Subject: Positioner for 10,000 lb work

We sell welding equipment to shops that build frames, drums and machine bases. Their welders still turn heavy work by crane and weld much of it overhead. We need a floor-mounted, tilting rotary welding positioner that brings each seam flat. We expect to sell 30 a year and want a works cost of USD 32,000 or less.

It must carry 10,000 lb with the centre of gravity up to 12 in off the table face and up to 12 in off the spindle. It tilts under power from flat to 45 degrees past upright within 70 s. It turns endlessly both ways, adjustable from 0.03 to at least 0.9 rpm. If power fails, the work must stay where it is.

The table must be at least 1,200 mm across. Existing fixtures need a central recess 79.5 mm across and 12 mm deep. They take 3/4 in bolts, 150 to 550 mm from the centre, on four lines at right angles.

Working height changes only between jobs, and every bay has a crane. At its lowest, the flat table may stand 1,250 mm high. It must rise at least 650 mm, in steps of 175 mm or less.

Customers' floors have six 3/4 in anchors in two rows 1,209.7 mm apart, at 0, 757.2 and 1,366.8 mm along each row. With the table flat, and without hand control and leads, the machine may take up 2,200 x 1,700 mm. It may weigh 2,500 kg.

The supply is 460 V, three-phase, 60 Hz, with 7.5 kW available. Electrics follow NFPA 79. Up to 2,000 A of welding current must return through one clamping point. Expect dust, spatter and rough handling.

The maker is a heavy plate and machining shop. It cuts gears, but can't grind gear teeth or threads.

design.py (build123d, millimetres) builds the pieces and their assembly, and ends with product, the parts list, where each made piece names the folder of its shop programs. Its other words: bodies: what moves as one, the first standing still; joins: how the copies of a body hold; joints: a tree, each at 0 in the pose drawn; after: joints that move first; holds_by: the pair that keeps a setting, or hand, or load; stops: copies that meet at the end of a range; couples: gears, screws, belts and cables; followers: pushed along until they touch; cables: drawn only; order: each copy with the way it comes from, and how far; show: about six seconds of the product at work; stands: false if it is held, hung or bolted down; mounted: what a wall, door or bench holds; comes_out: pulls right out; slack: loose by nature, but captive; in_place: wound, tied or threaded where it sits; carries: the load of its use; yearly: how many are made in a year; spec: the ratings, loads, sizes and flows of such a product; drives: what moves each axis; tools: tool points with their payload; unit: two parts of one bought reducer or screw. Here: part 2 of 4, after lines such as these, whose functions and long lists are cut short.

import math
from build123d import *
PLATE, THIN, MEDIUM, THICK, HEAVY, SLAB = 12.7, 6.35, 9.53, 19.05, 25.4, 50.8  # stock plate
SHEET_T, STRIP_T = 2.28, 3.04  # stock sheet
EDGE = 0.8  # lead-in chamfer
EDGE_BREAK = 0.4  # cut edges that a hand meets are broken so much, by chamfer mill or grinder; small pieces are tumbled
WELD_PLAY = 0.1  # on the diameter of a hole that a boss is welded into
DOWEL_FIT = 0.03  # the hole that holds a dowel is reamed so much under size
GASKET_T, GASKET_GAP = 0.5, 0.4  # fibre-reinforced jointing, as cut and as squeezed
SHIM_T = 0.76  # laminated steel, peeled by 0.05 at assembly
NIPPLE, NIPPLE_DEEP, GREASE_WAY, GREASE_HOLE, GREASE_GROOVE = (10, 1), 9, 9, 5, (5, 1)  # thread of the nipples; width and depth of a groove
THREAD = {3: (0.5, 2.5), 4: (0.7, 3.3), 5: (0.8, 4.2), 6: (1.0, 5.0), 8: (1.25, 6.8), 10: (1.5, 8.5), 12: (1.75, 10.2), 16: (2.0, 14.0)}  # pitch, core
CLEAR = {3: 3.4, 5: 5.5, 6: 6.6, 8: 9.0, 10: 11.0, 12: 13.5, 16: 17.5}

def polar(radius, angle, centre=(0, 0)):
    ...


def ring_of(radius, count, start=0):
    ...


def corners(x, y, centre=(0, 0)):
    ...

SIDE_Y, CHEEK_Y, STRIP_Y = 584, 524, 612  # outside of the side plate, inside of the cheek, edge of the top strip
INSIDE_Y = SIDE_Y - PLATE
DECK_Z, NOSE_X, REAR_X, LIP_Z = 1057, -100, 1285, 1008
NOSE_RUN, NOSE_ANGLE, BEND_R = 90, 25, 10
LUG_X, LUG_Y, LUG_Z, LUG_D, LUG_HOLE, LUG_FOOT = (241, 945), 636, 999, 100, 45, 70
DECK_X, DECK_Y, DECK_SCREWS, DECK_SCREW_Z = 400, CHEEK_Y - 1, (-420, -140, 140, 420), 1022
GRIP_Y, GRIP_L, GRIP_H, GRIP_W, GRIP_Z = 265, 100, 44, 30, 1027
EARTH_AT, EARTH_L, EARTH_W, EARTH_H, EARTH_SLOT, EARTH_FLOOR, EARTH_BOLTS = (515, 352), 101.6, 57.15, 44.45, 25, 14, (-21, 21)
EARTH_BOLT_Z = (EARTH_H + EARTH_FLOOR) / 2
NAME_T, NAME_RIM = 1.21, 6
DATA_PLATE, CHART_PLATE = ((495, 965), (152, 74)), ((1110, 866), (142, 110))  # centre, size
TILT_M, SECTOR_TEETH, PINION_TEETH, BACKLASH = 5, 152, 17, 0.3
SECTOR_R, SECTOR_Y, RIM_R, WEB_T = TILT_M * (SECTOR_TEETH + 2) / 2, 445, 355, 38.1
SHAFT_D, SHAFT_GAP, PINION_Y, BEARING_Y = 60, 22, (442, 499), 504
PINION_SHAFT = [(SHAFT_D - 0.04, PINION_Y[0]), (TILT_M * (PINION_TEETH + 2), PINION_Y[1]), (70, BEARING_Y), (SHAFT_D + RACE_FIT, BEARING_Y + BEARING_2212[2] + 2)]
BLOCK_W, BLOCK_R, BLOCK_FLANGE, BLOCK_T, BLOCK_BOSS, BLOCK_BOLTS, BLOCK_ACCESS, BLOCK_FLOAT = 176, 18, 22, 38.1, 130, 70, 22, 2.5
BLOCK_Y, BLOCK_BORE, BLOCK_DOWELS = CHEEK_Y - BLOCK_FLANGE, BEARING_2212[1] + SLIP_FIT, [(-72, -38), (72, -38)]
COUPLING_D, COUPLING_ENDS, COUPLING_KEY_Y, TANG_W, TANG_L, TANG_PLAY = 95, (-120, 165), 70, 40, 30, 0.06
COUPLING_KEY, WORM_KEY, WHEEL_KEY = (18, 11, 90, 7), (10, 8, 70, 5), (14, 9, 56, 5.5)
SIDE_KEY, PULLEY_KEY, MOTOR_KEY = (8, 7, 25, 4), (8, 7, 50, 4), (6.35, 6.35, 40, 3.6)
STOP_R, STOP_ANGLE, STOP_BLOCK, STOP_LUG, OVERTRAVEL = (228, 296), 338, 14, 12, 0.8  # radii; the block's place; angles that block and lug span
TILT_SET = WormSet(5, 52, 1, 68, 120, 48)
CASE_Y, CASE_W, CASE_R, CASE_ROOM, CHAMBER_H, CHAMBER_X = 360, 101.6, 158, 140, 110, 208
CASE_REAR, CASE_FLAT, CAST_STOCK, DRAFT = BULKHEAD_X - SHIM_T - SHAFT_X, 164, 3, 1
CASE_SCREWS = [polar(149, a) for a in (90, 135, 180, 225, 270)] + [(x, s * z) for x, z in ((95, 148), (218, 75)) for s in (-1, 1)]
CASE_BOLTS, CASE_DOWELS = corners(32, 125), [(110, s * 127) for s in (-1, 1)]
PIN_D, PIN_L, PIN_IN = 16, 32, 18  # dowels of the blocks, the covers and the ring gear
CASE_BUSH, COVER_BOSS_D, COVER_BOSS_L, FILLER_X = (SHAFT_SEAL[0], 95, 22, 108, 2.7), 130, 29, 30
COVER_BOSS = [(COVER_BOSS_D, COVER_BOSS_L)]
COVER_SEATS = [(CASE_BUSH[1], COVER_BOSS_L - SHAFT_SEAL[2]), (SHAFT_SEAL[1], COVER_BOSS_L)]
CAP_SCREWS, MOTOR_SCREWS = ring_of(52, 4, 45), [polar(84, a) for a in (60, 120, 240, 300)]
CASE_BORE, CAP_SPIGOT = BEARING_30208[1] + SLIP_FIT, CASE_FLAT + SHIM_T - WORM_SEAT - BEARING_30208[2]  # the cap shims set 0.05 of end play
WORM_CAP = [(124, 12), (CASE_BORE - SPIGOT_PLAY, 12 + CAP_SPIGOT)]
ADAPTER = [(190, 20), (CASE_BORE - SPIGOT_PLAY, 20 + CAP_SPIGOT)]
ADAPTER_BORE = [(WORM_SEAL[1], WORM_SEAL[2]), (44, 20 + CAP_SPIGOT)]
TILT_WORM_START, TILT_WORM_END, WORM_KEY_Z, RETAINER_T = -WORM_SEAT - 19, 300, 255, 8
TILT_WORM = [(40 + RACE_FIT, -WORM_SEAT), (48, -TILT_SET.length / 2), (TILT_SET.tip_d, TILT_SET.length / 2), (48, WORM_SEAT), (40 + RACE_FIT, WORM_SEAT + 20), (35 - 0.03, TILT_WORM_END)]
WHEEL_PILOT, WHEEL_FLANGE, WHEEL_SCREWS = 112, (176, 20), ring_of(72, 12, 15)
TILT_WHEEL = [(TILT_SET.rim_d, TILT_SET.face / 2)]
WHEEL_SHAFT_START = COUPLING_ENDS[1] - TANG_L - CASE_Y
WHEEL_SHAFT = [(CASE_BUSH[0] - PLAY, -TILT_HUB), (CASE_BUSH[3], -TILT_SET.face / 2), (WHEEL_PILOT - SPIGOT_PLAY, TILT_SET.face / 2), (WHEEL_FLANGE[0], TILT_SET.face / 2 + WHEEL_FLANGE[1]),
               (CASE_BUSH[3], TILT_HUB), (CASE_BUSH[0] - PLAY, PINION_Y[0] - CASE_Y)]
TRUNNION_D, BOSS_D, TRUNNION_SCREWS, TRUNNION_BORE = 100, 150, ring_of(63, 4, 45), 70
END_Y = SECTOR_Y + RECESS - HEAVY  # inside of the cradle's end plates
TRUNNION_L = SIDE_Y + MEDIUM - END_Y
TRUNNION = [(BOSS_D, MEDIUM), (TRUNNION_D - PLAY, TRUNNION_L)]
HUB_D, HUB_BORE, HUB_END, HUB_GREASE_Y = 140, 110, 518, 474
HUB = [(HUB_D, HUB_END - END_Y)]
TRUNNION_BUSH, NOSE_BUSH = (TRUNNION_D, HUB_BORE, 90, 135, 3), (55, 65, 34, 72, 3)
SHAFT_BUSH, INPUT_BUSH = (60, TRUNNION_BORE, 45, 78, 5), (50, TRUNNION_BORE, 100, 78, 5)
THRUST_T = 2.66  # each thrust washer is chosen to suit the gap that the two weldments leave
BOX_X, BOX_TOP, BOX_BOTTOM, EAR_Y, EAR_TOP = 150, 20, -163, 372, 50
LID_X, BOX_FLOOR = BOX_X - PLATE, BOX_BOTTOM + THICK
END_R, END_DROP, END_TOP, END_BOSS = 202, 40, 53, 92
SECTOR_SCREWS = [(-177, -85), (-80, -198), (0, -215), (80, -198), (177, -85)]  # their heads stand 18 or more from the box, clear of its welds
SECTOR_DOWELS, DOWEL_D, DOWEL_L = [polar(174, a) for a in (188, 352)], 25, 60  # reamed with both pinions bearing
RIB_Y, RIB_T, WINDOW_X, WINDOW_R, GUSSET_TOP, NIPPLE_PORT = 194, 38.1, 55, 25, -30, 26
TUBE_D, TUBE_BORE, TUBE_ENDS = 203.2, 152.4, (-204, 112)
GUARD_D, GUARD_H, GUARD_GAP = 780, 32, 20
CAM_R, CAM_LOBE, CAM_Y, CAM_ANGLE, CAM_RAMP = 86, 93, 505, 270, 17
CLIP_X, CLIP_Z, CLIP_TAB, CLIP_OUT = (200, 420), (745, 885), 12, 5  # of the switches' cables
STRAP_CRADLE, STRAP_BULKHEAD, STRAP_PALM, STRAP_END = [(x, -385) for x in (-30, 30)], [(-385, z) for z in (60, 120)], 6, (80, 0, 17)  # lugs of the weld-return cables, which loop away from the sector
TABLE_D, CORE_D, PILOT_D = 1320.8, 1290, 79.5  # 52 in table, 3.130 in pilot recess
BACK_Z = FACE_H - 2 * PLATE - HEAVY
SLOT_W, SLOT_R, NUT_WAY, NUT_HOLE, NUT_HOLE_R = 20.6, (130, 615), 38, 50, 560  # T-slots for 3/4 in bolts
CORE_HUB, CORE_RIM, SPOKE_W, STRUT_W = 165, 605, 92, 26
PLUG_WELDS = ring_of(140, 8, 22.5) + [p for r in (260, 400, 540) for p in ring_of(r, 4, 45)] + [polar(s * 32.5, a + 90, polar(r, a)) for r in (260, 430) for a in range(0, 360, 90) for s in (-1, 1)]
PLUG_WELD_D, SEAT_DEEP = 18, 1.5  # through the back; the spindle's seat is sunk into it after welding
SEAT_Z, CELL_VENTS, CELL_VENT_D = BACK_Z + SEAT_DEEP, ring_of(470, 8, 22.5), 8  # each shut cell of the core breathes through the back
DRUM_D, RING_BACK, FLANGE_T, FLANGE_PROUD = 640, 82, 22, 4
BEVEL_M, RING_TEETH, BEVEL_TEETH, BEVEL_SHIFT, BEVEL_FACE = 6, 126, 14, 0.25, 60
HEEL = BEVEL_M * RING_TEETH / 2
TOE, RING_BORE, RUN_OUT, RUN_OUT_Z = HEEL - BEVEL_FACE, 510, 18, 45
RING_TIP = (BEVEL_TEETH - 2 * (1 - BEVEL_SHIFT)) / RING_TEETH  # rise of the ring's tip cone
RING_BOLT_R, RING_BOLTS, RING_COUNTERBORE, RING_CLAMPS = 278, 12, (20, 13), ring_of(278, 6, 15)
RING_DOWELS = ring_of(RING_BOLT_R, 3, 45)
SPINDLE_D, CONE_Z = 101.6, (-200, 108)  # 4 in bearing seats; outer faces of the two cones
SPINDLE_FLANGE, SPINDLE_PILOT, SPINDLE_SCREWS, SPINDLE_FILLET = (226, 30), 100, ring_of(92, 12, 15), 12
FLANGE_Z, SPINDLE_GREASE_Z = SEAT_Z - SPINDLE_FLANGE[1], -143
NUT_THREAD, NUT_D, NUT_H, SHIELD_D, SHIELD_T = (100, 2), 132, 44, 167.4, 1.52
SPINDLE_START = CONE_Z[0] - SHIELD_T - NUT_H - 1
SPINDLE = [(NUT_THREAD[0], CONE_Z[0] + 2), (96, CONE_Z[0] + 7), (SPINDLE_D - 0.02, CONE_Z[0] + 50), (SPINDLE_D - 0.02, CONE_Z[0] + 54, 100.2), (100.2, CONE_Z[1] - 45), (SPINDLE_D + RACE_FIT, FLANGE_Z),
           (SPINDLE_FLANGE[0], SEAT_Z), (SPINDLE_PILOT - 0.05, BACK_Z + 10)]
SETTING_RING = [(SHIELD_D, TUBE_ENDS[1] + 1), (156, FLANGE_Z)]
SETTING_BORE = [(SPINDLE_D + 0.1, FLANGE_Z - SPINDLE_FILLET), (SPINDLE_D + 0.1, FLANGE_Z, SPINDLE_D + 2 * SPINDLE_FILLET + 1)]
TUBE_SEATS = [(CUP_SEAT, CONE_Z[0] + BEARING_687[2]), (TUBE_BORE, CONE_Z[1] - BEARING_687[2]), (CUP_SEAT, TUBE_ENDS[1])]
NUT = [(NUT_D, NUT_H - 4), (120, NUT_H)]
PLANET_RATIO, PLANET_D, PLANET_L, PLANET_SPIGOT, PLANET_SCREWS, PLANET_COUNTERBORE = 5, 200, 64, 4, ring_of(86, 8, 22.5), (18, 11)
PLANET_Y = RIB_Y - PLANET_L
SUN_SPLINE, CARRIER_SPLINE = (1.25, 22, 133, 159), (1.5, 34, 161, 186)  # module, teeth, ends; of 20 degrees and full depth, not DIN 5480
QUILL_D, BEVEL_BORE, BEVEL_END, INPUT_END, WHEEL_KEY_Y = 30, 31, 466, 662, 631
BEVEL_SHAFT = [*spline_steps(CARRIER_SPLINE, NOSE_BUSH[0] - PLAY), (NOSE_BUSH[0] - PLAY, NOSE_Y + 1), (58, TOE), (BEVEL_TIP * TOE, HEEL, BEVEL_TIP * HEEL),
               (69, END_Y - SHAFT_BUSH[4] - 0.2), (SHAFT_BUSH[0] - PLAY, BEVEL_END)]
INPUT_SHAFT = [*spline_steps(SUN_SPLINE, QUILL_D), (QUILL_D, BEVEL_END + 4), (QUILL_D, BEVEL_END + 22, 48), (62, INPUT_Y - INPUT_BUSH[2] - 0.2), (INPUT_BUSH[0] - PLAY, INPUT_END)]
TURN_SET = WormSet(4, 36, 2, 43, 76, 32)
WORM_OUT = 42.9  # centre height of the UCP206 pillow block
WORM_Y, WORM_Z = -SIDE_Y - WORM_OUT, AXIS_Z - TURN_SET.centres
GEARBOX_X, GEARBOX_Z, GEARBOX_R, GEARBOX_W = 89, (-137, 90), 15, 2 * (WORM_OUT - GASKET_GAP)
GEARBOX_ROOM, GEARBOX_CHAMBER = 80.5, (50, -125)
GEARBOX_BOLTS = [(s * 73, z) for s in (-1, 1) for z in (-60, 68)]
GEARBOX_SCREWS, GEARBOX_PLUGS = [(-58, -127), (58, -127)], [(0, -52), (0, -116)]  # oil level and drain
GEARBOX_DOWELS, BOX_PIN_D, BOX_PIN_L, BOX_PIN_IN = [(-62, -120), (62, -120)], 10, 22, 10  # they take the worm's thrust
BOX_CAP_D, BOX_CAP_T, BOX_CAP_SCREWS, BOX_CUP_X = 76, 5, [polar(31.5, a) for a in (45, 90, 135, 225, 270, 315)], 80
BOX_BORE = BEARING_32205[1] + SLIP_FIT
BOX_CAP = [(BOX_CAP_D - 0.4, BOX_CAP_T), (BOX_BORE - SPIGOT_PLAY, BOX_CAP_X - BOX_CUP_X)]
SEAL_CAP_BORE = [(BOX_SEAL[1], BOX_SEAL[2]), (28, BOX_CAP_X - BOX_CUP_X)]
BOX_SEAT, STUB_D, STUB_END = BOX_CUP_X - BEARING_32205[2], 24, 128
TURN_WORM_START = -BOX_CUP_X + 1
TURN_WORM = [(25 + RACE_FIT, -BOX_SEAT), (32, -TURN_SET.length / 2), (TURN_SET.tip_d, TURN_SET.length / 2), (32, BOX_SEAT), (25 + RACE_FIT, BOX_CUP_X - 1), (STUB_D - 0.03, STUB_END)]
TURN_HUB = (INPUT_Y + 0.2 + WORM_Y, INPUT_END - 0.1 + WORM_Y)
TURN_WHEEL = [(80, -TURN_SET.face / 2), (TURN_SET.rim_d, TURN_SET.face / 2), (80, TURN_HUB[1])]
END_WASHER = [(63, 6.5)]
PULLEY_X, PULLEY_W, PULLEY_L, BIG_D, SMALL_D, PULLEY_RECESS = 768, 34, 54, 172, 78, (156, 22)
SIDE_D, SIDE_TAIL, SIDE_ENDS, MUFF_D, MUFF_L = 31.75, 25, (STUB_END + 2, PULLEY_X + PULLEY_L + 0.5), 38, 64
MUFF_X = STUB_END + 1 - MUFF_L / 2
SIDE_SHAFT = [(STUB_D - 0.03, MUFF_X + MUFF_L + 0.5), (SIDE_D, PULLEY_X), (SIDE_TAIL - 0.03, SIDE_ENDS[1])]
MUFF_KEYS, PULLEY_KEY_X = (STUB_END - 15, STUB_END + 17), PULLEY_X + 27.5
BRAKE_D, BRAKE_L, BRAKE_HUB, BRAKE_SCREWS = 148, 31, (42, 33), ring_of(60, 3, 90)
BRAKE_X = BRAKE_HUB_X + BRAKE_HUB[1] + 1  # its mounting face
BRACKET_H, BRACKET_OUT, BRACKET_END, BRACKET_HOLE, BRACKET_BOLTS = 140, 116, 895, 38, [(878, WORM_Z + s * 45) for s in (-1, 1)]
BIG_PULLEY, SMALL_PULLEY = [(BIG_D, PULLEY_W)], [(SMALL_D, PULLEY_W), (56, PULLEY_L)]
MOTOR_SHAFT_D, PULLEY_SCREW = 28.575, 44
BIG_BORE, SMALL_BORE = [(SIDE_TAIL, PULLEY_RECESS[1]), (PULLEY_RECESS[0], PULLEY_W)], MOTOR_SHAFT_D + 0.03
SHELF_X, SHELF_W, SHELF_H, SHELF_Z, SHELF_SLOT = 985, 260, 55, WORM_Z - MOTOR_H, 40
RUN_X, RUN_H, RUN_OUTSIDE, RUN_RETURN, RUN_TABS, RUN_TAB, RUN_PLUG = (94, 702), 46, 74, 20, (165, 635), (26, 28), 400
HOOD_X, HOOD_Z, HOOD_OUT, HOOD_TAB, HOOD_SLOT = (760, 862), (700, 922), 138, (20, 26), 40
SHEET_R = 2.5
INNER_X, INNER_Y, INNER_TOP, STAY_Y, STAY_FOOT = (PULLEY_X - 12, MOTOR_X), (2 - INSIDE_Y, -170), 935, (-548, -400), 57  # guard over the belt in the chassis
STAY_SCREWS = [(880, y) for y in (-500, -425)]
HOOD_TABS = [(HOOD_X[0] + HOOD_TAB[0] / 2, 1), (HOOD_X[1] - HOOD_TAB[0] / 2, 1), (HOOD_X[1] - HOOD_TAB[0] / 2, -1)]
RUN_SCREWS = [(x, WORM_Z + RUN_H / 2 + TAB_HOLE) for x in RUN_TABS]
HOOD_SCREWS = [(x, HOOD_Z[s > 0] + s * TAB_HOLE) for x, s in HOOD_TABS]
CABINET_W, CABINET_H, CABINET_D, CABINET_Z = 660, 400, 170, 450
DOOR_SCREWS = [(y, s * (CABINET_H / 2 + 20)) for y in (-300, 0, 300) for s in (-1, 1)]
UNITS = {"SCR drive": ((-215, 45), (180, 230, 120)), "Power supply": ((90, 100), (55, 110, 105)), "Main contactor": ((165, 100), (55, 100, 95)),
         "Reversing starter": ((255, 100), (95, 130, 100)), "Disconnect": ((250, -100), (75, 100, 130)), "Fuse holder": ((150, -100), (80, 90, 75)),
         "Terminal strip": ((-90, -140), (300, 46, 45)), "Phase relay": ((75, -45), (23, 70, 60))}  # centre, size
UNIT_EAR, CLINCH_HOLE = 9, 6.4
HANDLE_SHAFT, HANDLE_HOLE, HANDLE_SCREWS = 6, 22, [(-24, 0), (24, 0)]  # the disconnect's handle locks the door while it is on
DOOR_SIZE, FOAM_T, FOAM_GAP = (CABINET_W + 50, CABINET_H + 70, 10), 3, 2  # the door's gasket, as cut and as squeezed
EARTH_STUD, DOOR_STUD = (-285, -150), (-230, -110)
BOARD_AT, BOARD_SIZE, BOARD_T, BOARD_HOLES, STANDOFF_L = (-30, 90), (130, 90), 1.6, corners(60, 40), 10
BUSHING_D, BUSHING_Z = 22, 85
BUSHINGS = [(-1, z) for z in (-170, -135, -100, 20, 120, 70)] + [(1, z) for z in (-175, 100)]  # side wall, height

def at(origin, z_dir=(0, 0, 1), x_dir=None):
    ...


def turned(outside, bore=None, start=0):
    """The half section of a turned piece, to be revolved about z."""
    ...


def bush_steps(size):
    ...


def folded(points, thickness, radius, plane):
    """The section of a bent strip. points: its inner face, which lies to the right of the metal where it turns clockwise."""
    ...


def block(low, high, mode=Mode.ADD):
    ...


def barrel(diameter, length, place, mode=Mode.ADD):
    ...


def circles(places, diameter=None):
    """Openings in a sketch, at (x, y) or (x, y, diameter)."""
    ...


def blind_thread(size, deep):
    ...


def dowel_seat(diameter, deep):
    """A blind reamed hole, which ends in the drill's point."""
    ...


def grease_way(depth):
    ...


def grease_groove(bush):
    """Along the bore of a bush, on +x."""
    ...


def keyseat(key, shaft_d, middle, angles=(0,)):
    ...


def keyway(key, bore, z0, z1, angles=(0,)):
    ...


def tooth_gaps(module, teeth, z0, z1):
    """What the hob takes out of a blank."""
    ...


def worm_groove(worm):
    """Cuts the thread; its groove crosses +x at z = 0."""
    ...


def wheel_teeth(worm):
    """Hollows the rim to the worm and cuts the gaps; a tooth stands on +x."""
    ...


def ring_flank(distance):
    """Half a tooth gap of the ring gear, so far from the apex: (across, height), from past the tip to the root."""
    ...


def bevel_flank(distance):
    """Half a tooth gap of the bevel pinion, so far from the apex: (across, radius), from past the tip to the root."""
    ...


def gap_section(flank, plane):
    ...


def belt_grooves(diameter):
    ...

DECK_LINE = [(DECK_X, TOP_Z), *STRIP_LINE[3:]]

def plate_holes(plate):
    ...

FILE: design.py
def make_lifting_lug():
    with BuildPart() as lug:
        with BuildSketch():
            Circle(LUG_D / 2)
            Rectangle(LUG_Y - SIDE_Y, LUG_FOOT, align=(Align.MAX, Align.CENTER))
            Circle(LUG_HOLE / 2, mode=Mode.SUBTRACT)
        extrude(amount=HEAVY)
    return lug.part


def make_earth_block():
    with BuildPart() as earth:
        Box(EARTH_L, EARTH_W, EARTH_H, align=(Align.CENTER, Align.CENTER, Align.MIN))
        block((-EARTH_L, -EARTH_SLOT / 2, EARTH_FLOOR), (EARTH_L, EARTH_SLOT / 2, EARTH_H), Mode.SUBTRACT)
        for x in EARTH_BOLTS:
            barrel(10, EARTH_W / 2, at((x, 0, EARTH_BOLT_Z), (0, 1, 0)), Mode.SUBTRACT)
    return earth.part


def make_deck():
    with BuildPart() as deck:
        extrude(folded(DECK_LINE, THIN, BEND_R, Plane.XZ), DECK_Y, both=True)
        for y in DECK_SCREWS:
            barrel(CLEAR[8], THIN, at((REAR_X, y, DECK_SCREW_Z), (1, 0, 0)), Mode.SUBTRACT)
    return deck.part


GRIP_LINE = [(STRIP_T, 0), (STRIP_T, GRIP_H - STRIP_T), (GRIP_W, GRIP_H - STRIP_T)]


def make_deck_grip():
    with BuildPart() as grip:
        extrude(folded(GRIP_LINE, STRIP_T, STRIP_T, Plane.XZ), GRIP_L / 2, both=True)
    return grip.part


def name_plate(size):
    with BuildSketch() as plate:
        RectangleRounded(*size, 3)
        circles(plate_holes(((0, 0), size)), CLEAR[3])
    return plate.sketch


def make_data_plate():
    with BuildPart() as plate:
        extrude(name_plate(DATA_PLATE[1]), NAME_T)
    return plate.part


def make_chart_plate():
    with BuildPart() as plate:
        extrude(name_plate(CHART_PLATE[1]), NAME_T)
    return plate.part


# ---------------------------------------------------------------- tilt drive
def make_pinion_shaft():
    with BuildPart() as shaft:
        revolve(turned(PINION_SHAFT, start=SHAFT_GAP), Axis.Z)
        add(tooth_gaps(TILT_M, PINION_TEETH, PINION_Y[0] - 1, PINION_Y[1] + 1), mode=Mode.SUBTRACT)
        keyseat(COUPLING_KEY, SHAFT_D, COUPLING_KEY_Y, (0, 180))
    return shaft.part


def make_cross_coupling():
    start, end = COUPLING_ENDS
    with BuildPart() as coupling:
        revolve(turned([(COUPLING_D, end)], [(SHAFT_D, end)], start), Axis.Z)
        keyway(COUPLING_KEY, SHAFT_D, start, end, (0, 180))
        block((-COUPLING_D, -TANG_W / 2, end - TANG_L), (COUPLING_D, TANG_W / 2, end), Mode.SUBTRACT)
        for s in (-1, 1):
            barrel(10, COUPLING_D, at((0, 0, s * COUPLING_KEY_Y), (1, 0, 0)), Mode.SUBTRACT)
    return coupling.part


def make_bearing_block():
    with BuildPart() as bearing:
        with BuildSketch():
            RectangleRounded(BLOCK_W, BLOCK_W, BLOCK_R)
            circles(corners(BLOCK_BOLTS, BLOCK_BOLTS), 12)
            circles(BLOCK_DOWELS, PIN_D)
        extrude(amount=BLOCK_FLANGE)
        barrel(BLOCK_BOSS, BLOCK_T, (0, 0, 0))
        Hole(BLOCK_BORE / 2)
        chamfer(bearing.edges().filter_by(GeomType.CIRCLE).filter_by(lambda e: abs(e.radius - BLOCK_BORE / 2) < 0.1), EDGE)
        chamfer(bearing.edges().group_by(Axis.Z)[-1].sort_by(SortBy.LENGTH)[-1], EDGE)
    return bearing.part


def stop_outline(span):
    with BuildSketch() as outline:
        Polygon(*[polar(r, s * span / 2) for r, s in zip((*STOP_R, *STOP_R[::-1]), (-1, -1, 1, 1))], align=None)
    return outline.sketch


def make_stop_block():
    with BuildPart() as stop:
        extrude(stop_outline(STOP_BLOCK), HEAVY)
    return stop.part


def make_stop_lug():
    with BuildPart() as lug:
        extrude(stop_outline(STOP_LUG), THICK)
    return lug.part


def make_case_bush():
    with BuildPart() as bush:
        revolve(turned(*bush_steps(CASE_BUSH)), Axis.Z)
    return bush.part


def case_outline(stock=0):
    with BuildSketch() as outline:
        Circle(CASE_R)
        Rectangle(CASE_REAR + stock, 2 * (CASE_FLAT + stock if stock else CASE_R), align=(Align.MIN, Align.CENTER))
    return outline.sketch


def case_room():
    with BuildSketch() as room:
        Circle(CASE_ROOM)
        RectangleRounded(CHAMBER_X, 2 * CHAMBER_H, 8, align=(Align.MIN, Align.CENTER))
        fillet([v for v in room.vertices() if abs(abs(v.Y) - CHAMBER_H) < 0.1 and v.X < CASE_ROOM], 15)
    return room.sketch


def case_casting(stock):
    """The tilt case as it leaves the sand, parted in its middle plane; stock stands on its two faces."""
    with BuildPart() as casting:
        extrude(case_outline(CAST_STOCK + 1), CASE_W / 2 + stock, taper=DRAFT)
        extrude(case_room(), CASE_W / 2 + stock, taper=-DRAFT, mode=Mode.SUBTRACT)
        mirror(about=Plane.XY)
    return casting.part


def make_tilt_case():
    with BuildPart() as case:
        add(case_casting(0))
        block((-CASE_REAR, -CASE_FLAT, -CASE_W), (CASE_REAR, CASE_FLAT, CASE_W), Mode.INTERSECT)
        for s in (-1, 1):
            with Locations(at((TILT_SET.centres, s * CASE_FLAT, 0), (0, s, 0))):
                CounterSinkHole(CASE_BORE / 2, CASE_BORE / 2 + EDGE, CASE_FLAT - CHAMBER_H + 10, 90)
                with Locations(CAP_SCREWS):
                    blind_thread(8, 17)
            with Locations([at((x, y, s * CASE_W / 2), (0, 0, s)) for x, y in CASE_SCREWS]):
                blind_thread(8, 15)
            with Locations([at((x, y, s * CASE_W / 2), (0, 0, s)) for x, y in CASE_DOWELS]):
                add(dowel_seat(PIN_D - DOWEL_FIT, PIN_IN + 1), mode=Mode.SUBTRACT)
        with Locations([at((CASE_REAR, y, z), (1, 0, 0)) for z, y in CASE_BOLTS]):
            blind_thread(16, 25)
        barrel(8, CASE_FLAT, at((FILLER_X, 0, 0), (0, 1, 0)), Mode.SUBTRACT)
    return case.part


def cover_outline(dowel_hole):
    with BuildSketch() as outline:
        Circle(CASE_R - 1)
        Rectangle(CASE_REAR - 1, 2 * CASE_R - 2, align=(Align.MIN, Align.CENTER))
        circles(CASE_SCREWS, CLEAR[8])
        circles(CASE_DOWELS, dowel_hole)
    return outline.sketch


def make_case_cover():
    with BuildPart() as cover:
        extrude(cover_outline(PIN_D), PLATE)
        Hole((COVER_BOSS_D + WELD_PLAY) / 2)
    return cover.part


def make_cover_boss():
    with BuildPart() as boss:
        revolve(turned(COVER_BOSS, COVER_SEATS), Axis.Z)
    return boss.part


def make_case_gasket():
    with BuildPart() as gasket:
        extrude(cover_outline(PIN_D + 0.5), GASKET_T)
        extrude(case_room(), GASKET_T, mode=Mode.SUBTRACT)
    return gasket.part


def make_cap_shim():  # it is laid in liquid sealant, and is cut from one thickness
    with BuildPart() as shim:
        with BuildSketch():
            Circle(WORM_CAP[0][0] / 2)
            Rectangle(WORM_CAP[0][0], CASE_W, mode=Mode.INTERSECT)
            circles([(0, 0)], CASE_BORE + 0.5)
            circles(CAP_SCREWS, CLEAR[8])
        extrude(amount=SHIM_T)
    return shim.part


def make_tilt_wheel():
    with BuildPart() as wheel:
        revolve(turned(TILT_WHEEL, [(WHEEL_PILOT, TILT_SET.face / 2)], -TILT_SET.face / 2), Axis.Z)
        with Locations(WHEEL_SCREWS):
            Hole(CLEAR[12] / 2)
        wheel_teeth(TILT_SET)
    return wheel.part


def make_wheel_shaft():
    with BuildPart() as shaft:
        revolve(turned(WHEEL_SHAFT, [(SHAFT_D, WHEEL_SHAFT[-1][1])], WHEEL_SHAFT_START), Axis.Z)
        with Locations(WHEEL_SCREWS):
            Hole(6)
        with PolarLocations(0, 2):  # the tang that drives the coupling
            block((-COUPLING_D, (TANG_W - TANG_PLAY) / 2, WHEEL_SHAFT_START), (COUPLING_D, COUPLING_D, WHEEL_SHAFT_START + TANG_L + 0.5), Mode.SUBTRACT)
    return shaft.part


def make_tilt_worm():
    with BuildPart() as worm:
        revolve(turned(TILT_WORM, start=TILT_WORM_START), Axis.Z)
        keyseat(WORM_KEY, 35, WORM_KEY_Z)
        with Locations((0, 0, TILT_WORM_END)):
            blind_thread(12, 21)
        worm_groove(TILT_SET)
    return worm.part


def make_worm_cap():
    with BuildPart() as cap:
        revolve(turned(WORM_CAP), Axis.Z)
        with Locations(CAP_SCREWS):
            Hole(CLEAR[8] / 2)
        with Locations(at((0, 0, 0), (0, 0, -1))):  # oil drain
            Hole(4, 12)
            Hole(THREAD[8][1] / 2)
    return cap.part


def make_motor_adapter():
    with BuildPart() as adapter:
        revolve(turned(ADAPTER, ADAPTER_BORE), Axis.Z)
        with Locations([at((x, y, 0), (0, 0, -1)) for x, y in CAP_SCREWS]):
            CounterBoreHole(CLEAR[8] / 2, 7.5, 9)
        with Locations(MOTOR_SCREWS):
            Hole(CLEAR[8] / 2)
    return adapter.part


# ---------------------------------------------------------------- cradle
TRUNNION_GREASE = SIDE_Y + MEDIUM - HUB_GREASE_Y


def trunnion_details():
    """Its screw holes, and the groove that takes the hub's grease round it."""
    with Locations([at((x, y, 0), (0, 0, -1)) for x, y in TRUNNION_SCREWS]):
        CounterSinkHole(CLEAR[8] / 2, 9, counter_sink_angle=90)
    with BuildSketch(Plane.XZ) as groove, Locations((TRUNNION_D / 2, TRUNNION_GREASE)):
        Rectangle(2 * GREASE_GROOVE[1], GREASE_GROOVE[0])
    revolve(groove.sketch, Axis.Z, mode=Mode.SUBTRACT)


def make_near_trunnion():
    with BuildPart() as trunnion:
        revolve(turned(TRUNNION, [(TRUNNION_BORE, TRUNNION_L)]), Axis.Z)
        trunnion_details()
        barrel(GREASE_HOLE - 1, TRUNNION_D, at((0, 0, TRUNNION_GREASE), (0, 1, 0)), Mode.SUBTRACT)  # to the room between its two bushes
    return trunnion.part


def make_far_trunnion():
    with BuildPart() as trunnion:
        revolve(turned(TRUNNION), Axis.Z)
        trunnion_details()
    return trunnion.part


def make_thrust_washer():
    with BuildPart() as washer:
        with BuildSketch():
            Circle(TRUNNION_BUSH[3] / 2)
            circles([(0, 0)], TRUNNION_D + 0.5)
        extrude(amount=THRUST_T)
    return washer.part


def make_trunnion_bush():
    with BuildPart() as bush:
        revolve(turned(*bush_steps(TRUNNION_BUSH)), Axis.Z)
        barrel(GREASE_WAY, HUB_BORE, at((0, 0, HUB_END + TRUNNION_BUSH[4] - HUB_GREASE_Y), (0, 1, 0)), Mode.SUBTRACT)
    return bush.part


def make_cradle_wall():
    with BuildPart() as wall:
        with BuildSketch():
            with Locations((0, BOX_BOTTOM)):
                Rectangle(2 * END_Y, EAR_TOP - BOX_BOTTOM, align=(Align.CENTER, Align.MIN))
            with Locations((0, BOX_TOP)):
                Rectangle(2 * EAR_Y, EAR_TOP, align=(Align.CENTER, Align.MIN), mode=Mode.SUBTRACT)
        extrude(amount=PLATE)
    return wall.part


def cradle_lid():
    with BuildSketch() as lid:
        Rectangle(2 * LID_X, 2 * END_Y)
        Circle((TUBE_D + WELD_PLAY) / 2, mode=Mode.SUBTRACT)
    return lid.sketch


def make_cradle_bottom():
    with BuildPart() as plate:
        with BuildSketch():
            add(cradle_lid())
            circles([(0, -RIB_Y - RIB_T / 2)], NIPPLE_PORT)
            circles(STRAP_CRADLE, 12)
        extrude(amount=THICK)
    return plate.part


def reducer_window():  # its inner edge follows the spindle tube, so that the corners which the tilt's torque passes are wide and round
    with BuildSketch() as window:
        with Locations((0, -RIB_Y - RIB_T - 0.5)):
            RectangleRounded(PLANET_D + 4, RIB_Y + RIB_T, 3, align=(Align.CENTER, Align.MIN))
        Circle(PLANET_Y - PLANET_SPIGOT - 2.5, mode=Mode.SUBTRACT)
        fillet(window.vertices().group_by(Axis.Y)[-1], WINDOW_R)
    return window.sketch


def make_cradle_top():
    with BuildPart() as plate:
        with BuildSketch():
            add(cradle_lid())
            with Locations((0, -END_Y), (0, END_Y)):
                Rectangle(2 * WINDOW_X, 2 * (END_Y - RIB_Y + 5), mode=Mode.SUBTRACT)
            add(reducer_window(), mode=Mode.SUBTRACT)
        extrude(amount=PLATE)
    return plate.part


def rib_outline():
    with BuildSketch() as outline, Locations((0, BOX_FLOOR)):
        Rectangle(2 * LID_X, BOX_TOP - PLATE - BOX_FLOOR, align=(Align.CENTER, Align.MIN))
    return outline.sketch


def make_cradle_rib():
    with BuildPart() as rib:
        extrude(rib_outline(), HEAVY)
    return rib.part


def make_reducer_rib():
    with BuildPart() as rib:
        with BuildSketch():
            add(rib_outline())
            Circle(PLANET_D / 2)
            Circle(NOSE_BUSH[1] / 2, mode=Mode.SUBTRACT)
        extrude(amount=RIB_T)
        with Locations([(x, y, RIB_T) for x, y in PLANET_SCREWS]):
            CounterBoreHole(CLEAR[10] / 2, PLANET_COUNTERBORE[0] / 2, PLANET_COUNTERBORE[1])
        with Locations(at((0, BOX_FLOOR, RIB_T / 2), (0, -1, 0))):
            grease_way(-BOX_FLOOR)
    return rib.part


def make_cradle_gusset():
    with BuildPart() as gusset:
        with BuildSketch():
            Polygon((TUBE_D / 2, BOX_FLOOR), (RIB_Y, BOX_FLOOR), (RIB_Y, GUSSET_TOP), (TUBE_D / 2, BOX_TOP - PLATE - 10), align=None)
        extrude(amount=PLATE)
    return gusset.part


def make_cradle_end():
    with BuildPart() as end:
        with BuildSketch():
            with Locations((0, -END_DROP)):
                Circle(END_R)
            split(bisect_by=Plane.XZ.offset(-END_TOP))
            Circle(END_BOSS)
            circles([(0, 0)], HUB_D + WELD_PLAY)
            circles(SECTOR_SCREWS, CLEAR[12])
            circles(SECTOR_DOWELS, DOWEL_D)
        extrude(amount=HEAVY)
    return end.part


def make_cradle_hub():
    with BuildPart() as hub:
        revolve(turned(HUB, [(HUB_BORE, HUB[0][1])]), Axis.Z)
        with Locations(at((0, HUB_D / 2, HUB_GREASE_Y - END_Y), (0, 1, 0))):
            grease_way(HUB_D / 2)
    return hub.part


def make_spindle_tube():
    with BuildPart() as tube:
        revolve(turned([(TUBE_D, TUBE_ENDS[1])], TUBE_SEATS, TUBE_ENDS[0]), Axis.Z)
    return tube.part


def make_gear_guard():
    with BuildPart() as guard:
        with BuildSketch(Plane.XZ), Locations((GUARD_D / 2, 0)):
            Rectangle(STRIP_T, GUARD_H, align=(Align.MAX, Align.MIN))
        revolve(axis=Axis.Z, revolution_arc=360 - GUARD_GAP)
    return guard.part


def half_ring(outer, inner):
    with BuildSketch() as outline:
        Circle(outer)
        Circle(inner, mode=Mode.SUBTRACT)
        split(bisect_by=Plane.XZ)
    return outline.sketch


def make_sector_web():
    with BuildPart() as web:
        extrude(half_ring(RIM_R, HUB_D / 2 + 1), WEB_T, dir=(0, 0, 1))
        with Locations(SECTOR_DOWELS):
            Hole((DOWEL_D - DOWEL_FIT) / 2)
        with Locations([at((x, y, 0), (0, 0, -1)) for x, y in SECTOR_SCREWS]):
            blind_thread(12, 23)
    return web.part


def make_sector_rim():
    with BuildPart() as rim:
        extrude(half_ring(SECTOR_R, RIM_R), SLAB, dir=(0, 0, 1))
        add(tooth_gaps(TILT_M, SECTOR_TEETH, -1, SLAB + 1), mode=Mode.SUBTRACT)
    return rim.part


def make_limit_cam():
    with BuildPart() as cam:
        with BuildSketch():
            Circle(CAM_R)
            Polygon((0, 0), polar(CAM_R, -CAM_RAMP), polar(CAM_LOBE + 0.1, -2.5), polar(CAM_LOBE + 0.1, 2.5), polar(CAM_R, CAM_RAMP), align=None)
            Circle(HUB_D / 2 + 0.2, mode=Mode.SUBTRACT)
        extrude(amount=PLATE)
        barrel(6, CAM_R, at((0, 0, PLATE / 2), (-1, 0, 0)), Mode.SUBTRACT)
    return cam.part


# ---------------------------------------------------------------- table
def table_outline():
    with BuildSketch() as outline:
        Circle(TABLE_D / 2)
        Circle(PILOT_D / 2, mode=Mode.SUBTRACT)
        with PolarLocations(sum(SLOT_R) / 2, 4):
            SlotOverall(SLOT_R[1] - SLOT_R[0], SLOT_W, mode=Mode.SUBTRACT)
    return outline.sketch


def make_table_top():
    with BuildPart() as top:
        extrude(table_outline(), PLATE)
        under, *_, face = top.edges().group_by(Axis.Z)
        chamfer([*face, under.sort_by(SortBy.LENGTH)[-1]], EDGE_BREAK)
    return top.part


def make_table_core():
    with BuildSketch() as windows:
        Circle(CORE_RIM)
        Circle(CORE_HUB, mode=Mode.SUBTRACT)
        for angle, width in ((0, SPOKE_W), (45, STRUT_W), (90, SPOKE_W), (135, STRUT_W)):
            Rectangle(TABLE_D, width, angle, mode=Mode.SUBTRACT)
        fillet(windows.vertices(), 14)
    with BuildPart() as core:
        with BuildSketch():
            Circle(CORE_D / 2)
            add(windows.sketch, mode=Mode.SUBTRACT)
            with PolarLocations(sum(SLOT_R) / 2, 4):
                SlotOverall(SLOT_R[1] - SLOT_R[0] + 6, NUT_WAY, mode=Mode.SUBTRACT)
            circles(SPINDLE_SCREWS, 16)
        extrude(amount=HEAVY)
    return core.part


def make_table_back():
    with BuildPart() as back:
        with BuildSketch():
            Circle(TABLE_D / 2)
            Circle(SPINDLE_PILOT / 2, mode=Mode.SUBTRACT)
            circles(ring_of(NUT_HOLE_R, 4), NUT_HOLE)
            circles(SPINDLE_SCREWS, CLEAR[16])
            circles(PLUG_WELDS, PLUG_WELD_D)
            circles(CELL_VENTS, CELL_VENT_D)
        extrude(amount=PLATE)
        barrel(SPINDLE_FLANGE[0] + 2, SEAT_DEEP, (0, 0, 0), Mode.SUBTRACT)
        chamfer(back.edges().sort_by(SortBy.LENGTH)[-2:], EDGE_BREAK)
    return back.part


def make_drum():
    with BuildPart() as drum:
        with BuildSketch():
            Circle(DRUM_D / 2)
            Circle(DRUM_D / 2 - PLATE, mode=Mode.SUBTRACT)
        extrude(amount=BACK_Z - RING_BACK - FLANGE_PROUD)
    return drum.part


def make_drum_flange():
    with BuildPart() as flange:
        with BuildSketch():
            Circle((DRUM_D - WELD_PLAY) / 2 - PLATE)
            Circle(RING_BORE / 2, mode=Mode.SUBTRACT)
            circles(ring_of(RING_BOLT_R, RING_BOLTS), 12)
            circles(RING_DOWELS, PIN_D - DOWEL_FIT)
        extrude(amount=FLANGE_T)
    return flange.part


def make_ring_gear():
    low, groove = RING_BACK - SLAB, TOE - RUN_OUT
    with BuildPart() as gap:
        loft([gap_section(ring_flank(x), Plane.YZ.offset(x)) for x in (TOE - 8, HEEL + 4)], ruled=True)
    with BuildPart() as ring:
        with BuildSketch(Plane.XZ):
            Polygon((RING_BORE / 2, RING_BACK), (RING_BORE / 2, low), (groove, low), (groove, RUN_OUT_Z), (TOE, RUN_OUT_Z),
                    (TOE, RING_TIP * TOE), (HEEL, RING_TIP * HEEL), (HEEL, RING_BACK), align=None)
        revolve(axis=Axis.Z)
        with Locations([at((x, y, low), (0, 0, -1)) for x, y in ring_of(RING_BOLT_R, RING_BOLTS)]):
            CounterBoreHole(CLEAR[12] / 2, RING_COUNTERBORE[0] / 2, RING_COUNTERBORE[1])
        with Locations(RING_CLAMPS):
            Hole(4)
        with Locations(RING_DOWELS):
            Hole(PIN_D / 2)
        with PolarLocations(0, RING_TEETH):
            add(gap.part, mode=Mode.SUBTRACT)
    return ring.part


def make_spindle():
    with BuildPart() as spindle:
        revolve(turned(SPINDLE, start=SPINDLE_START), Axis.Z)
        fillet(spindle.edges().filter_by_position(Axis.Z, FLANGE_Z - 0.1, FLANGE_Z + 0.1).sort_by(SortBy.LENGTH)[0], SPINDLE_FILLET)
        with Locations(SPINDLE_SCREWS):
            Hole(CLEAR[16] / 2)
        with Locations(at((0, 0, SPINDLE_START), (0, 0, -1))):
            grease_way(SPINDLE_GREASE_Z - SPINDLE_START + 3)
        barrel(GREASE_HOLE, SPINDLE_D, at((0, 0, SPINDLE_GREASE_Z), (1, 0, 0)), Mode.SUBTRACT)
    return spindle.part


def make_setting_ring():
    with BuildPart() as ring:
        revolve(turned(SETTING_RING, SETTING_BORE, CONE_Z[1]), Axis.Z)
    return ring.part


NUT_HOLES, NUT_HOLE_D, NUT_HOLE_DEEP, NUT_SCREW_Z = (90, 270), 10, 9, 20  # for a hook spanner


def make_spindle_nut():
    with BuildPart() as nut:
        revolve(turned(NUT, [(NUT_THREAD[0], NUT_H)]), Axis.Z)
        barrel(10, NUT_D, at((0, 0, NUT_SCREW_Z), (-1, 0, 0)), Mode.SUBTRACT)
        with Locations([at((*polar(NUT_D / 2, a), NUT_SCREW_Z), (*polar(1, a), 0)) for a in NUT_HOLES]):
            Hole(NUT_HOLE_D / 2, NUT_HOLE_DEEP)
    return nut.part


def make_bearing_shield():
    with BuildPart() as shield:
        with BuildSketch():
            Circle(SHIELD_D / 2)
            Circle(NUT_THREAD[0] / 2 + 0.2, mode=Mode.SUBTRACT)
        extrude(amount=SHIELD_T)
    return shield.part


# ---------------------------------------------------------------- rotation drive
def make_bevel_pinion():
    with BuildPart() as gap:
        loft([gap_section(bevel_flank(z), Plane((0, 0, z), x_dir=(0, -1, 0), z_dir=(0, 0, 1))) for z in (TOE - 2, HEEL + 2)], ruled=True)
    with BuildPart() as shaft:
        revolve(turned(BEVEL_SHAFT, [(BEVEL_BORE, BEVEL_END)], CARRIER_SPLINE[2]), Axis.Z)
        with PolarLocations(0, BEVEL_TEETH):
            add(gap.part, mode=Mode.SUBTRACT)
        add(tooth_gaps(*CARRIER_SPLINE[:2], CARRIER_SPLINE[2] - 1, CARRIER_SPLINE[3] + 1), mode=Mode.SUBTRACT)
    return shaft.part


def make_input_shaft():
    with BuildPart() as shaft:
        revolve(turned(INPUT_SHAFT, start=SUN_SPLINE[2]), Axis.Z)
        add(tooth_gaps(*SUN_SPLINE[:2], SUN_SPLINE[2] - 1, SUN_SPLINE[3] + 1), mode=Mode.SUBTRACT)
        keyseat(WHEEL_KEY, INPUT_BUSH[0], WHEEL_KEY_Y, (0, 180))
        with Locations((0, 0, INPUT_END)):
            blind_thread(8, 22)
    return shaft.part


def make_shaft_bush():
    with BuildPart() as bush:
        revolve(turned(*bush_steps(SHAFT_BUSH)), Axis.Z)
        grease_groove(SHAFT_BUSH)
    return bush.part


def make_input_bush():
    with BuildPart() as bush:
        revolve(turned(*bush_steps(INPUT_BUSH)), Axis.Z)
        grease_groove(INPUT_BUSH)
    return bush.part


NOSE_GREASE = NOSE_BUSH[4] + RIB_T / 2


def make_nose_bush():
    with BuildPart() as bush:
        revolve(turned(*bush_steps(NOSE_BUSH)), Axis.Z)
        grease_groove(NOSE_BUSH)
        barrel(GREASE_HOLE - 1, NOSE_BUSH[1], at((0, 0, NOSE_GREASE), (1, 0, 0)), Mode.SUBTRACT)
    return bush.part


def make_rotation_wheel():
    with BuildPart() as wheel:
        revolve(turned(TURN_WHEEL, [(INPUT_BUSH[0], TURN_HUB[1])], TURN_HUB[0]), Axis.Z)
        keyway(WHEEL_KEY, INPUT_BUSH[0], *TURN_HUB, (0, 180))
        wheel_teeth(TURN_SET)
    return wheel.part


def make_end_washer():
    with BuildPart() as washer:
        revolve(turned(END_WASHER), Axis.Z)
        with Locations((0, 0, END_WASHER[0][1])):
            CounterSinkHole(CLEAR[8] / 2, 9, counter_sink_angle=90)
    return washer.part

def make_rotation_worm():
    with BuildPart() as worm:
        revolve(turned(TURN_WORM, start=TURN_WORM_START), Axis.Z)
        keyseat(SIDE_KEY, STUB_D, MUFF_KEYS[0])
        worm_groove(TURN_SET)
    return worm.part


def gearbox_outline(inset=0):
    with BuildSketch() as outline:
        with Locations((0, sum(GEARBOX_Z) / 2)):
            RectangleRounded(2 * (GEARBOX_X - inset), GEARBOX_Z[1] - GEARBOX_Z[0] - 2 * inset, GEARBOX_R - inset)
    return outline.sketch


def gearbox_room():
    half, bottom = GEARBOX_CHAMBER
    with BuildSketch() as room:
        Circle(GEARBOX_ROOM)
        RectangleRounded(2 * half, -bottom, 6, align=(Align.CENTER, Align.MAX))
        fillet([v for v in room.vertices() if abs(abs(v.X) - half) < 0.1 and v.Y > -GEARBOX_ROOM], 8)
    return room.sketch


def gearbox_casting(stock):
    """The trunnion box as it leaves the sand, parted in the worm's plane; stock stands on its two faces."""
    with BuildPart() as casting:
        extrude(gearbox_outline(), GEARBOX_W / 2 + stock, taper=DRAFT)
        extrude(gearbox_room(), GEARBOX_W / 2 + stock, taper=-DRAFT, mode=Mode.SUBTRACT)
        mirror(about=Plane.XY)
    return casting.part


def make_trunnion_box():
    with BuildPart() as box:
        add(gearbox_casting(0))
        for s in (-1, 1):
            with Locations(at((s * GEARBOX_X, -TURN_SET.centres, 0), (s, 0, 0))):
                CounterBoreHole(BOX_BORE / 2, BOX_CAP_D / 2, BOX_CAP_T, GEARBOX_X - GEARBOX_CHAMBER[0] + 12)
                with Locations([(x, y, -BOX_CAP_T) for x, y in BOX_CAP_SCREWS]):
                    blind_thread(5, 12)
        with Locations(GEARBOX_BOLTS):
            Hole(CLEAR[10] / 2)
        with Locations([(x, y, GEARBOX_W / 2) for x, y in GEARBOX_SCREWS]):
            blind_thread(6, 12)
        with Locations([at((x, y, -GEARBOX_W / 2), (0, 0, -1)) for x, y in GEARBOX_DOWELS]):
            add(dowel_seat(BOX_PIN_D, BOX_PIN_IN + 1), mode=Mode.SUBTRACT)
    return box.part


def box_gasket(holes, diameter):
    with BuildSketch() as gasket:
        add(gearbox_outline(0.7))
        add(gearbox_room(), mode=Mode.SUBTRACT)
        circles(GEARBOX_BOLTS, CLEAR[10])
        circles(holes, diameter)
    return gasket.sketch


def make_box_gasket():
    with BuildPart() as gasket:
        extrude(box_gasket(GEARBOX_DOWELS, BOX_PIN_D + 0.5), GASKET_T)
    return gasket.part


def make_cover_gasket():
    with BuildPart() as gasket:
        extrude(box_gasket(GEARBOX_SCREWS, CLEAR[6]), GASKET_T)
    return gasket.part


def make_box_cap_shim():  # it is laid in liquid sealant, and is cut from one thickness
    with BuildPart() as shim:
        with BuildSketch():
            Circle(BOX_CAP[0][0] / 2)
            circles([(0, 0)], BOX_BORE + 0.3)
            circles(BOX_CAP_SCREWS, CLEAR[5])
        extrude(amount=SHIM_T)
    return shim.part


def make_box_cover():
    with BuildPart() as cover:
        with BuildSketch():
            add(gearbox_outline(0.7))
            circles(GEARBOX_BOLTS, CLEAR[10])
            circles(GEARBOX_SCREWS, CLEAR[6])
            circles(GEARBOX_PLUGS, 8)
        extrude(amount=THIN)
    return cover.part


def make_box_cap():
    with BuildPart() as cap:
        revolve(turned(BOX_CAP), Axis.Z)
        with Locations(BOX_CAP_SCREWS):
            Hole(CLEAR[5] / 2)
    return cap.part


def make_seal_cap():
    with BuildPart() as cap:
        revolve(turned(BOX_CAP, SEAL_CAP_BORE), Axis.Z)
        with Locations(BOX_CAP_SCREWS):
            Hole(CLEAR[5] / 2)
    return cap.part


def make_side_shaft():
    with BuildPart() as shaft:
        revolve(turned(SIDE_SHAFT, start=SIDE_ENDS[0]), Axis.Z)
        keyseat(SIDE_KEY, STUB_D, MUFF_KEYS[1])
        keyseat(PULLEY_KEY, SIDE_TAIL, PULLEY_KEY_X)
        with Locations((0, 0, SIDE_ENDS[1])):
            blind_thread(10, 20)
    return shaft.part


def make_side_coupling():
    with BuildPart() as muff:
        revolve(turned([(MUFF_D, MUFF_L)], [(STUB_D, MUFF_L)]), Axis.Z)
        keyway(SIDE_KEY, STUB_D, 0, MUFF_L)
        barrel(6, MUFF_D, at((0, 0, MUFF_KEYS[1] - MUFF_X), (-1, 0, 0)), Mode.SUBTRACT)
    return muff.part


def make_shaft_pulley():
    with BuildPart() as pulley:
        revolve(turned(BIG_PULLEY, BIG_BORE), Axis.Z)
        revolve(belt_grooves(BIG_D), Axis.Z, mode=Mode.SUBTRACT)
        keyway(PULLEY_KEY, SIDE_TAIL, 0, PULLEY_W)
    return pulley.part


# It reaches out through the belt's window, and is bolted inside the side plate.
BRACKET_LINE = [(BRAKE_X + THIN, -SIDE_Y - BRACKET_OUT), (BRAKE_X + THIN, -INSIDE_Y), (BRACKET_END, -INSIDE_Y)]
BRAKE_HOLES = [(WORM_Y, 0, BRACKET_HOLE)] + [(WORM_Y - y, z, CLEAR[6]) for z, y in BRAKE_SCREWS]


def make_brake_bracket():
    with BuildPart() as bracket:
        extrude(folded(BRACKET_LINE, THIN, BEND_R, Plane.XY), BRACKET_H / 2, both=True)
        for y, z, diameter in BRAKE_HOLES:
            barrel(diameter, THIN, at((BRAKE_X, y, z), (1, 0, 0)), Mode.SUBTRACT)
        for x, z in BRACKET_BOLTS:
            barrel(CLEAR[8], THIN, at((x, -INSIDE_Y, z - WORM_Z), (0, 1, 0)), Mode.SUBTRACT)
    return bracket.part


def make_motor_pulley():
    with BuildPart() as pulley:
        revolve(turned(SMALL_PULLEY, [(SMALL_BORE, PULLEY_L)]), Axis.Z)
        revolve(belt_grooves(SMALL_D), Axis.Z, mode=Mode.SUBTRACT)
        keyway(MOTOR_KEY, MOTOR_SHAFT_D, 0, PULLEY_L)
        barrel(6, SMALL_D, at((0, 0, PULLEY_SCREW), (1, 0, 0)), Mode.SUBTRACT)
    return pulley.part


# Guards: x along the machine, y up, z out from the side plate
GUARD_PLANE = Plane((0, 0, 0), x_dir=(0, 0, 1), z_dir=(-1, 0, 0))
TAB_FOOT = SHEET_T + SHEET_R + 3  # the wall beside a tab stops short of the plate, as the bend's relief
RUN_IN = RUN_H / 2 - SHEET_T
RUN_LINE = [(0, RUN_H / 2 + RUN_TAB[1]), (0, RUN_IN), (RUN_OUTSIDE - SHEET_T, RUN_IN), (RUN_OUTSIDE - SHEET_T, -RUN_IN), (RUN_OUTSIDE - RUN_RETURN, -RUN_IN)]
HOOD_IN = (HOOD_Z[0] + SHEET_T, HOOD_Z[1] - SHEET_T)
HOOD_LINE = [(0, HOOD_Z[1] + HOOD_TAB[1]), (0, HOOD_IN[1]), (HOOD_OUT - SHEET_T, HOOD_IN[1]), (HOOD_OUT - SHEET_T, HOOD_IN[0]), (0, HOOD_IN[0]), (0, HOOD_Z[0] - HOOD_TAB[1])]


def between_tabs(ends, tabs, width):
    marks = [ends[0], *(x + s * width / 2 for x in sorted(tabs) for s in (-1, 1)), ends[1]]
    return [(a, b) for a, b in zip(marks[::2], marks[1::2]) if b > a]


def make_shaft_guard():
    with BuildPart() as guard:
        extrude(folded(RUN_LINE, SHEET_T, SHEET_R, GUARD_PLANE.offset(-RUN_X[0])), RUN_X[1] - RUN_X[0], dir=(1, 0, 0))
        for a, b in between_tabs(RUN_X, RUN_TABS, RUN_TAB[0]):
            block((a, 0, -1), (b, 2 * RUN_H, TAB_FOOT), Mode.SUBTRACT)
        for x, z in RUN_SCREWS:
            barrel(CLEAR[6], SHEET_T, (x, z - WORM_Z, 0), Mode.SUBTRACT)
        barrel(CLEAR[8], RUN_RETURN, (RUN_PLUG, 0, RUN_OUTSIDE - RUN_RETURN), Mode.SUBTRACT)
    return guard.part


def make_shaft_guard_floor():
    with BuildPart() as strip:
        with BuildSketch():
            Rectangle(RUN_X[1] - RUN_X[0], RUN_OUTSIDE - RUN_RETURN - SHEET_T, align=Align.MIN)
        extrude(amount=SHEET_T)
    return strip.part


def make_belt_guard():
    with BuildPart() as guard:
        extrude(folded(HOOD_LINE, SHEET_T, SHEET_R, GUARD_PLANE.offset(-HOOD_X[0])), HOOD_X[1] - HOOD_X[0], dir=(1, 0, 0))
        for s in (-1, 1):
            for a, b in between_tabs(HOOD_X, [x for x, side in HOOD_TABS if side == s], HOOD_TAB[0]):
                block((a, HOOD_Z[s > 0] - 50, -1), (b, HOOD_Z[s > 0] + 50, TAB_FOOT), Mode.SUBTRACT)
        for x, z in HOOD_SCREWS:
            barrel(CLEAR[6], SHEET_T, (x, z, 0), Mode.SUBTRACT)
    return guard.part


INNER_LINE = [(INNER_X[0], SHELF_Z), (INNER_X[0], INNER_TOP), (INNER_X[1], INNER_TOP)]
STAY_LINE = [(INNER_X[1] - SHEET_T, INNER_TOP), (INNER_X[1] - SHEET_T, SHELF_Z), (INNER_X[1] + STAY_FOOT, SHELF_Z)]


def make_inner_guard():
    with BuildPart() as guard:
        extrude(folded(INNER_LINE, SHEET_T, SHEET_R, Plane.XZ.offset(-INNER_Y[0])), INNER_Y[1] - INNER_Y[0], dir=(0, 1, 0))
    return guard.part


def make_inner_guard_stay():
    with BuildPart() as stay:
        extrude(folded(STAY_LINE, SHEET_T, SHEET_R, Plane.XZ.offset(-STAY_Y[0])), STAY_Y[1] - STAY_Y[0], dir=(0, 1, 0))
        with Locations([(x, y, SHELF_Z + SHEET_T) for x, y in STAY_SCREWS]):
            Hole(CLEAR[6] / 2, SHEET_T)
    return stay.part


def hood_wall():
    with BuildSketch() as wall:
        with Locations((0, HOOD_IN[0])):
            Rectangle(HOOD_OUT - SHEET_T, HOOD_IN[1] - HOOD_IN[0], align=Align.MIN)
        fillet(wall.vertices().group_by(Axis.X)[-1], SHEET_R)
    return wall.sketch


def make_belt_guard_rear():
    with BuildPart() as wall:
        extrude(hood_wall(), SHEET_T)
    return wall.part


def make_belt_guard_front():
    with BuildPart() as wall:
        with BuildSketch():
            add(hood_wall())
            with Locations((0, WORM_Z)):
                SlotCenterToCenter(2 * WORM_OUT, HOOD_SLOT, mode=Mode.SUBTRACT)
        extrude(amount=SHEET_T)
    return wall.part


# ---------------------------------------------------------------- cabinet and board
UNIT_SCREWS = [(x, y + s * (size[1] / 2 + UNIT_EAR)) for (x, y), size in UNITS.values() for s in (-1, 1)]
STANDOFFS = [(BOARD_AT[0] + x, BOARD_AT[1] + y) for x, y in BOARD_HOLES]
CABINET_IN = CABINET_H / 2 - SHEET_T
CABINET_LINE = [(CABINET_IN, CABINET_D), (CABINET_IN, SHEET_T), (-CABINET_IN, SHEET_T), (-CABINET_IN, CABINET_D)]
HANDLE_AT = UNITS["Disconnect"][0]


def make_cabinet():  # its two ends are welded in all round
    with BuildPart() as cabinet:
        extrude(folded(CABINET_LINE, SHEET_T, SHEET_R, Plane.YZ), CABINET_W / 2, both=True)
        for places, diameter in ((UNIT_SCREWS, CLINCH_HOLE), (STANDOFFS, 4.2), ([EARTH_STUD], 6)):
            with Locations(places):
                Hole(diameter / 2)
    return cabinet.part


def cabinet_end(side):
    with BuildSketch() as end:
        with Locations((0, SHEET_T)):
            Rectangle(2 * CABINET_IN, CABINET_D - SHEET_T, align=(Align.CENTER, Align.MIN))
        fillet(end.vertices().group_by(Axis.Y)[0], SHEET_R)
        circles([(y, BUSHING_Z) for s, y in BUSHINGS if s == side], BUSHING_D)
    return end.sketch


def make_cabinet_near_end():
    with BuildPart() as end:
        extrude(cabinet_end(-1), SHEET_T)
    return end.part


def make_cabinet_far_end():
    with BuildPart() as end:
        extrude(cabinet_end(1), SHEET_T)
    return end.part


def door_outline():
    with BuildSketch() as outline:
        RectangleRounded(*DOOR_SIZE)
        circles(DOOR_SCREWS, CLEAR[6])
    return outline.sketch


def make_cabinet_door():
    with BuildPart() as door:
        with BuildSketch():
            add(door_outline())
            circles([(*HANDLE_AT, HANDLE_HOLE), (*DOOR_STUD, 6)])
            circles([(HANDLE_AT[0] + x, HANDLE_AT[1] + y) for x, y in HANDLE_SCREWS], CLEAR[5])
        extrude(amount=STRIP_T)
    return door.part


def make_door_gasket():
    with BuildPart() as gasket:
        with BuildSketch():
            add(door_outline())
            RectangleRounded(CABINET_W, CABINET_H, 5, mode=Mode.SUBTRACT)
        extrude(amount=FOAM_T)
    return gasket.part


def make_relay_board():
    with BuildPart() as board:
        with BuildSketch():
            Rectangle(*BOARD_SIZE)
            circles(BOARD_HOLES, 3.2)
        extrude(amount=BOARD_T)
    return board.part


# ---------------------------------------------------------------- bought parts
CAP_HEAD = {5: (8.5, 4), 8: (13, 6), 10: (16, 8), 12: (18, 10), 16: (24, 14)}  # across, key
HEX_HEAD = {6: (10, 4), 8: (13, 5.3), 10: (16, 6.4), 12: (18, 7.5), 16: (24, 10)}  # across flats, height
DOWN = at((0, 0, 0), (0, 0, -1))


def hexagon(flats, z):
    with BuildSketch(Plane.XY.offset(z)) as outline:
        RegularPolygon(flats / 2, 6, major_radius=False)
    return outline.sketch


def make_cap_screw(size, length):
    with BuildPart() as screw:
        barrel(CAP_HEAD[size][0], size, (0, 0, 0))
        barrel(size, length, DOWN)
        extrude(hexagon(CAP_HEAD[size][1], size), -0.55 * size, mode=Mode.SUBTRACT)
    return screw.part


def make_hex_bolt(size, length):
    with BuildPart() as bolt:
        extrude(hexagon(HEX_HEAD[size][0], 0), HEX_HEAD[size][1])
        barrel(size, length, DOWN)
    return bolt.part


def make_sunk_screw(size, length):
    with BuildPart() as screw:
        Cone(size / 2, 1.12 * size, 0.62 * size, align=(Align.CENTER, Align.CENTER, Align.MAX))
        barrel(size, length, DOWN)
        extrude(hexagon(0.625 * size, 0), -0.44 * size, mode=Mode.SUBTRACT)
    return screw.part


def make_round_head_screw(size, length, head, height):
    with BuildPart() as screw:
        barrel(head, height, (0, 0, 0))
        fillet(screw.edges().group_by(Axis.Z)[-1], 0.7 * height)
        barrel(size, length, DOWN)
        extrude(hexagon(0.6 * size, height), -0.6 * height, mode=Mode.SUBTRACT)
    return screw.part


def make_set_screw(size, length):
    with BuildPart() as screw:
        barrel(size, length, DOWN)
        extrude(hexagon(size / 2, 0), -0.4 * length, mode=Mode.SUBTRACT)
    return screw.part


def make_nut(size, height):
    with BuildPart() as nut:
        extrude(hexagon(HEX_HEAD[size][0], 0), height)
        Hole(size / 2)
    return nut.part


def make_clinch_nut():
    with BuildPart() as nut:
        barrel(8.7, 2, (0, 0, 0))
        barrel(CLINCH_HOLE, 0.9, DOWN)
        Hole(2.5)
    return nut.part


def make_pull_dowel():
    with BuildPart() as dowel:
        barrel(DOWEL_D, DOWEL_L, DOWN)
        chamfer(dowel.edges().group_by(Axis.Z)[0], 1.5)
        Hole(5, 20)
    return dowel.part


def make_lip_seal(bore, outside, width):
    """As sold: its rim is 0.3 over its seat, and its lip 1 under its shaft."""
    with BuildPart() as seal:
        with BuildSketch(Plane.XZ):
            Polygon((bore / 2 + 1, 0), (outside / 2 + 0.15, 0), (outside / 2 + 0.15, width), (bore / 2 + 1, width), (bore / 2 - 0.5, width / 2), align=None)
        revolve(axis=Axis.Z)
    return seal.part


def make_grease_nipple():
    with BuildPart() as nipple:
        barrel(NIPPLE[0], 5.5, DOWN)
        extrude(hexagon(11, 0), 3.5)
        barrel(4.5, 9, (0, 0, 0))
        with Locations((0, 0, 9.25)):
            Sphere(3.25)
    return nipple.part


def make_cable_lug():
    """Its bolt stands at the origin, and its cable leaves along +x."""
    with BuildPart() as lug:
        block((-20, -22, 0), (30, 22, STRAP_PALM))
        barrel(32, STRAP_END[0] - 22, at(STRAP_END, (-1, 0, 0)))
        Hole(6.5)
    return lug.part


def make_cable_clip():
    """Its screw stands at the origin."""
    with BuildPart() as clip:
        block((-6, -CLIP_TAB, 0), (6, 6, 2))
        barrel(2 * CLIP_OUT - 0.4, 12, at((-6, -CLIP_TAB, CLIP_OUT), (1, 0, 0)))
        barrel(6, 12, at((-6, -CLIP_TAB, CLIP_OUT), (1, 0, 0)), Mode.SUBTRACT)
        Hole(CLEAR[5] / 2)
    return clip.part
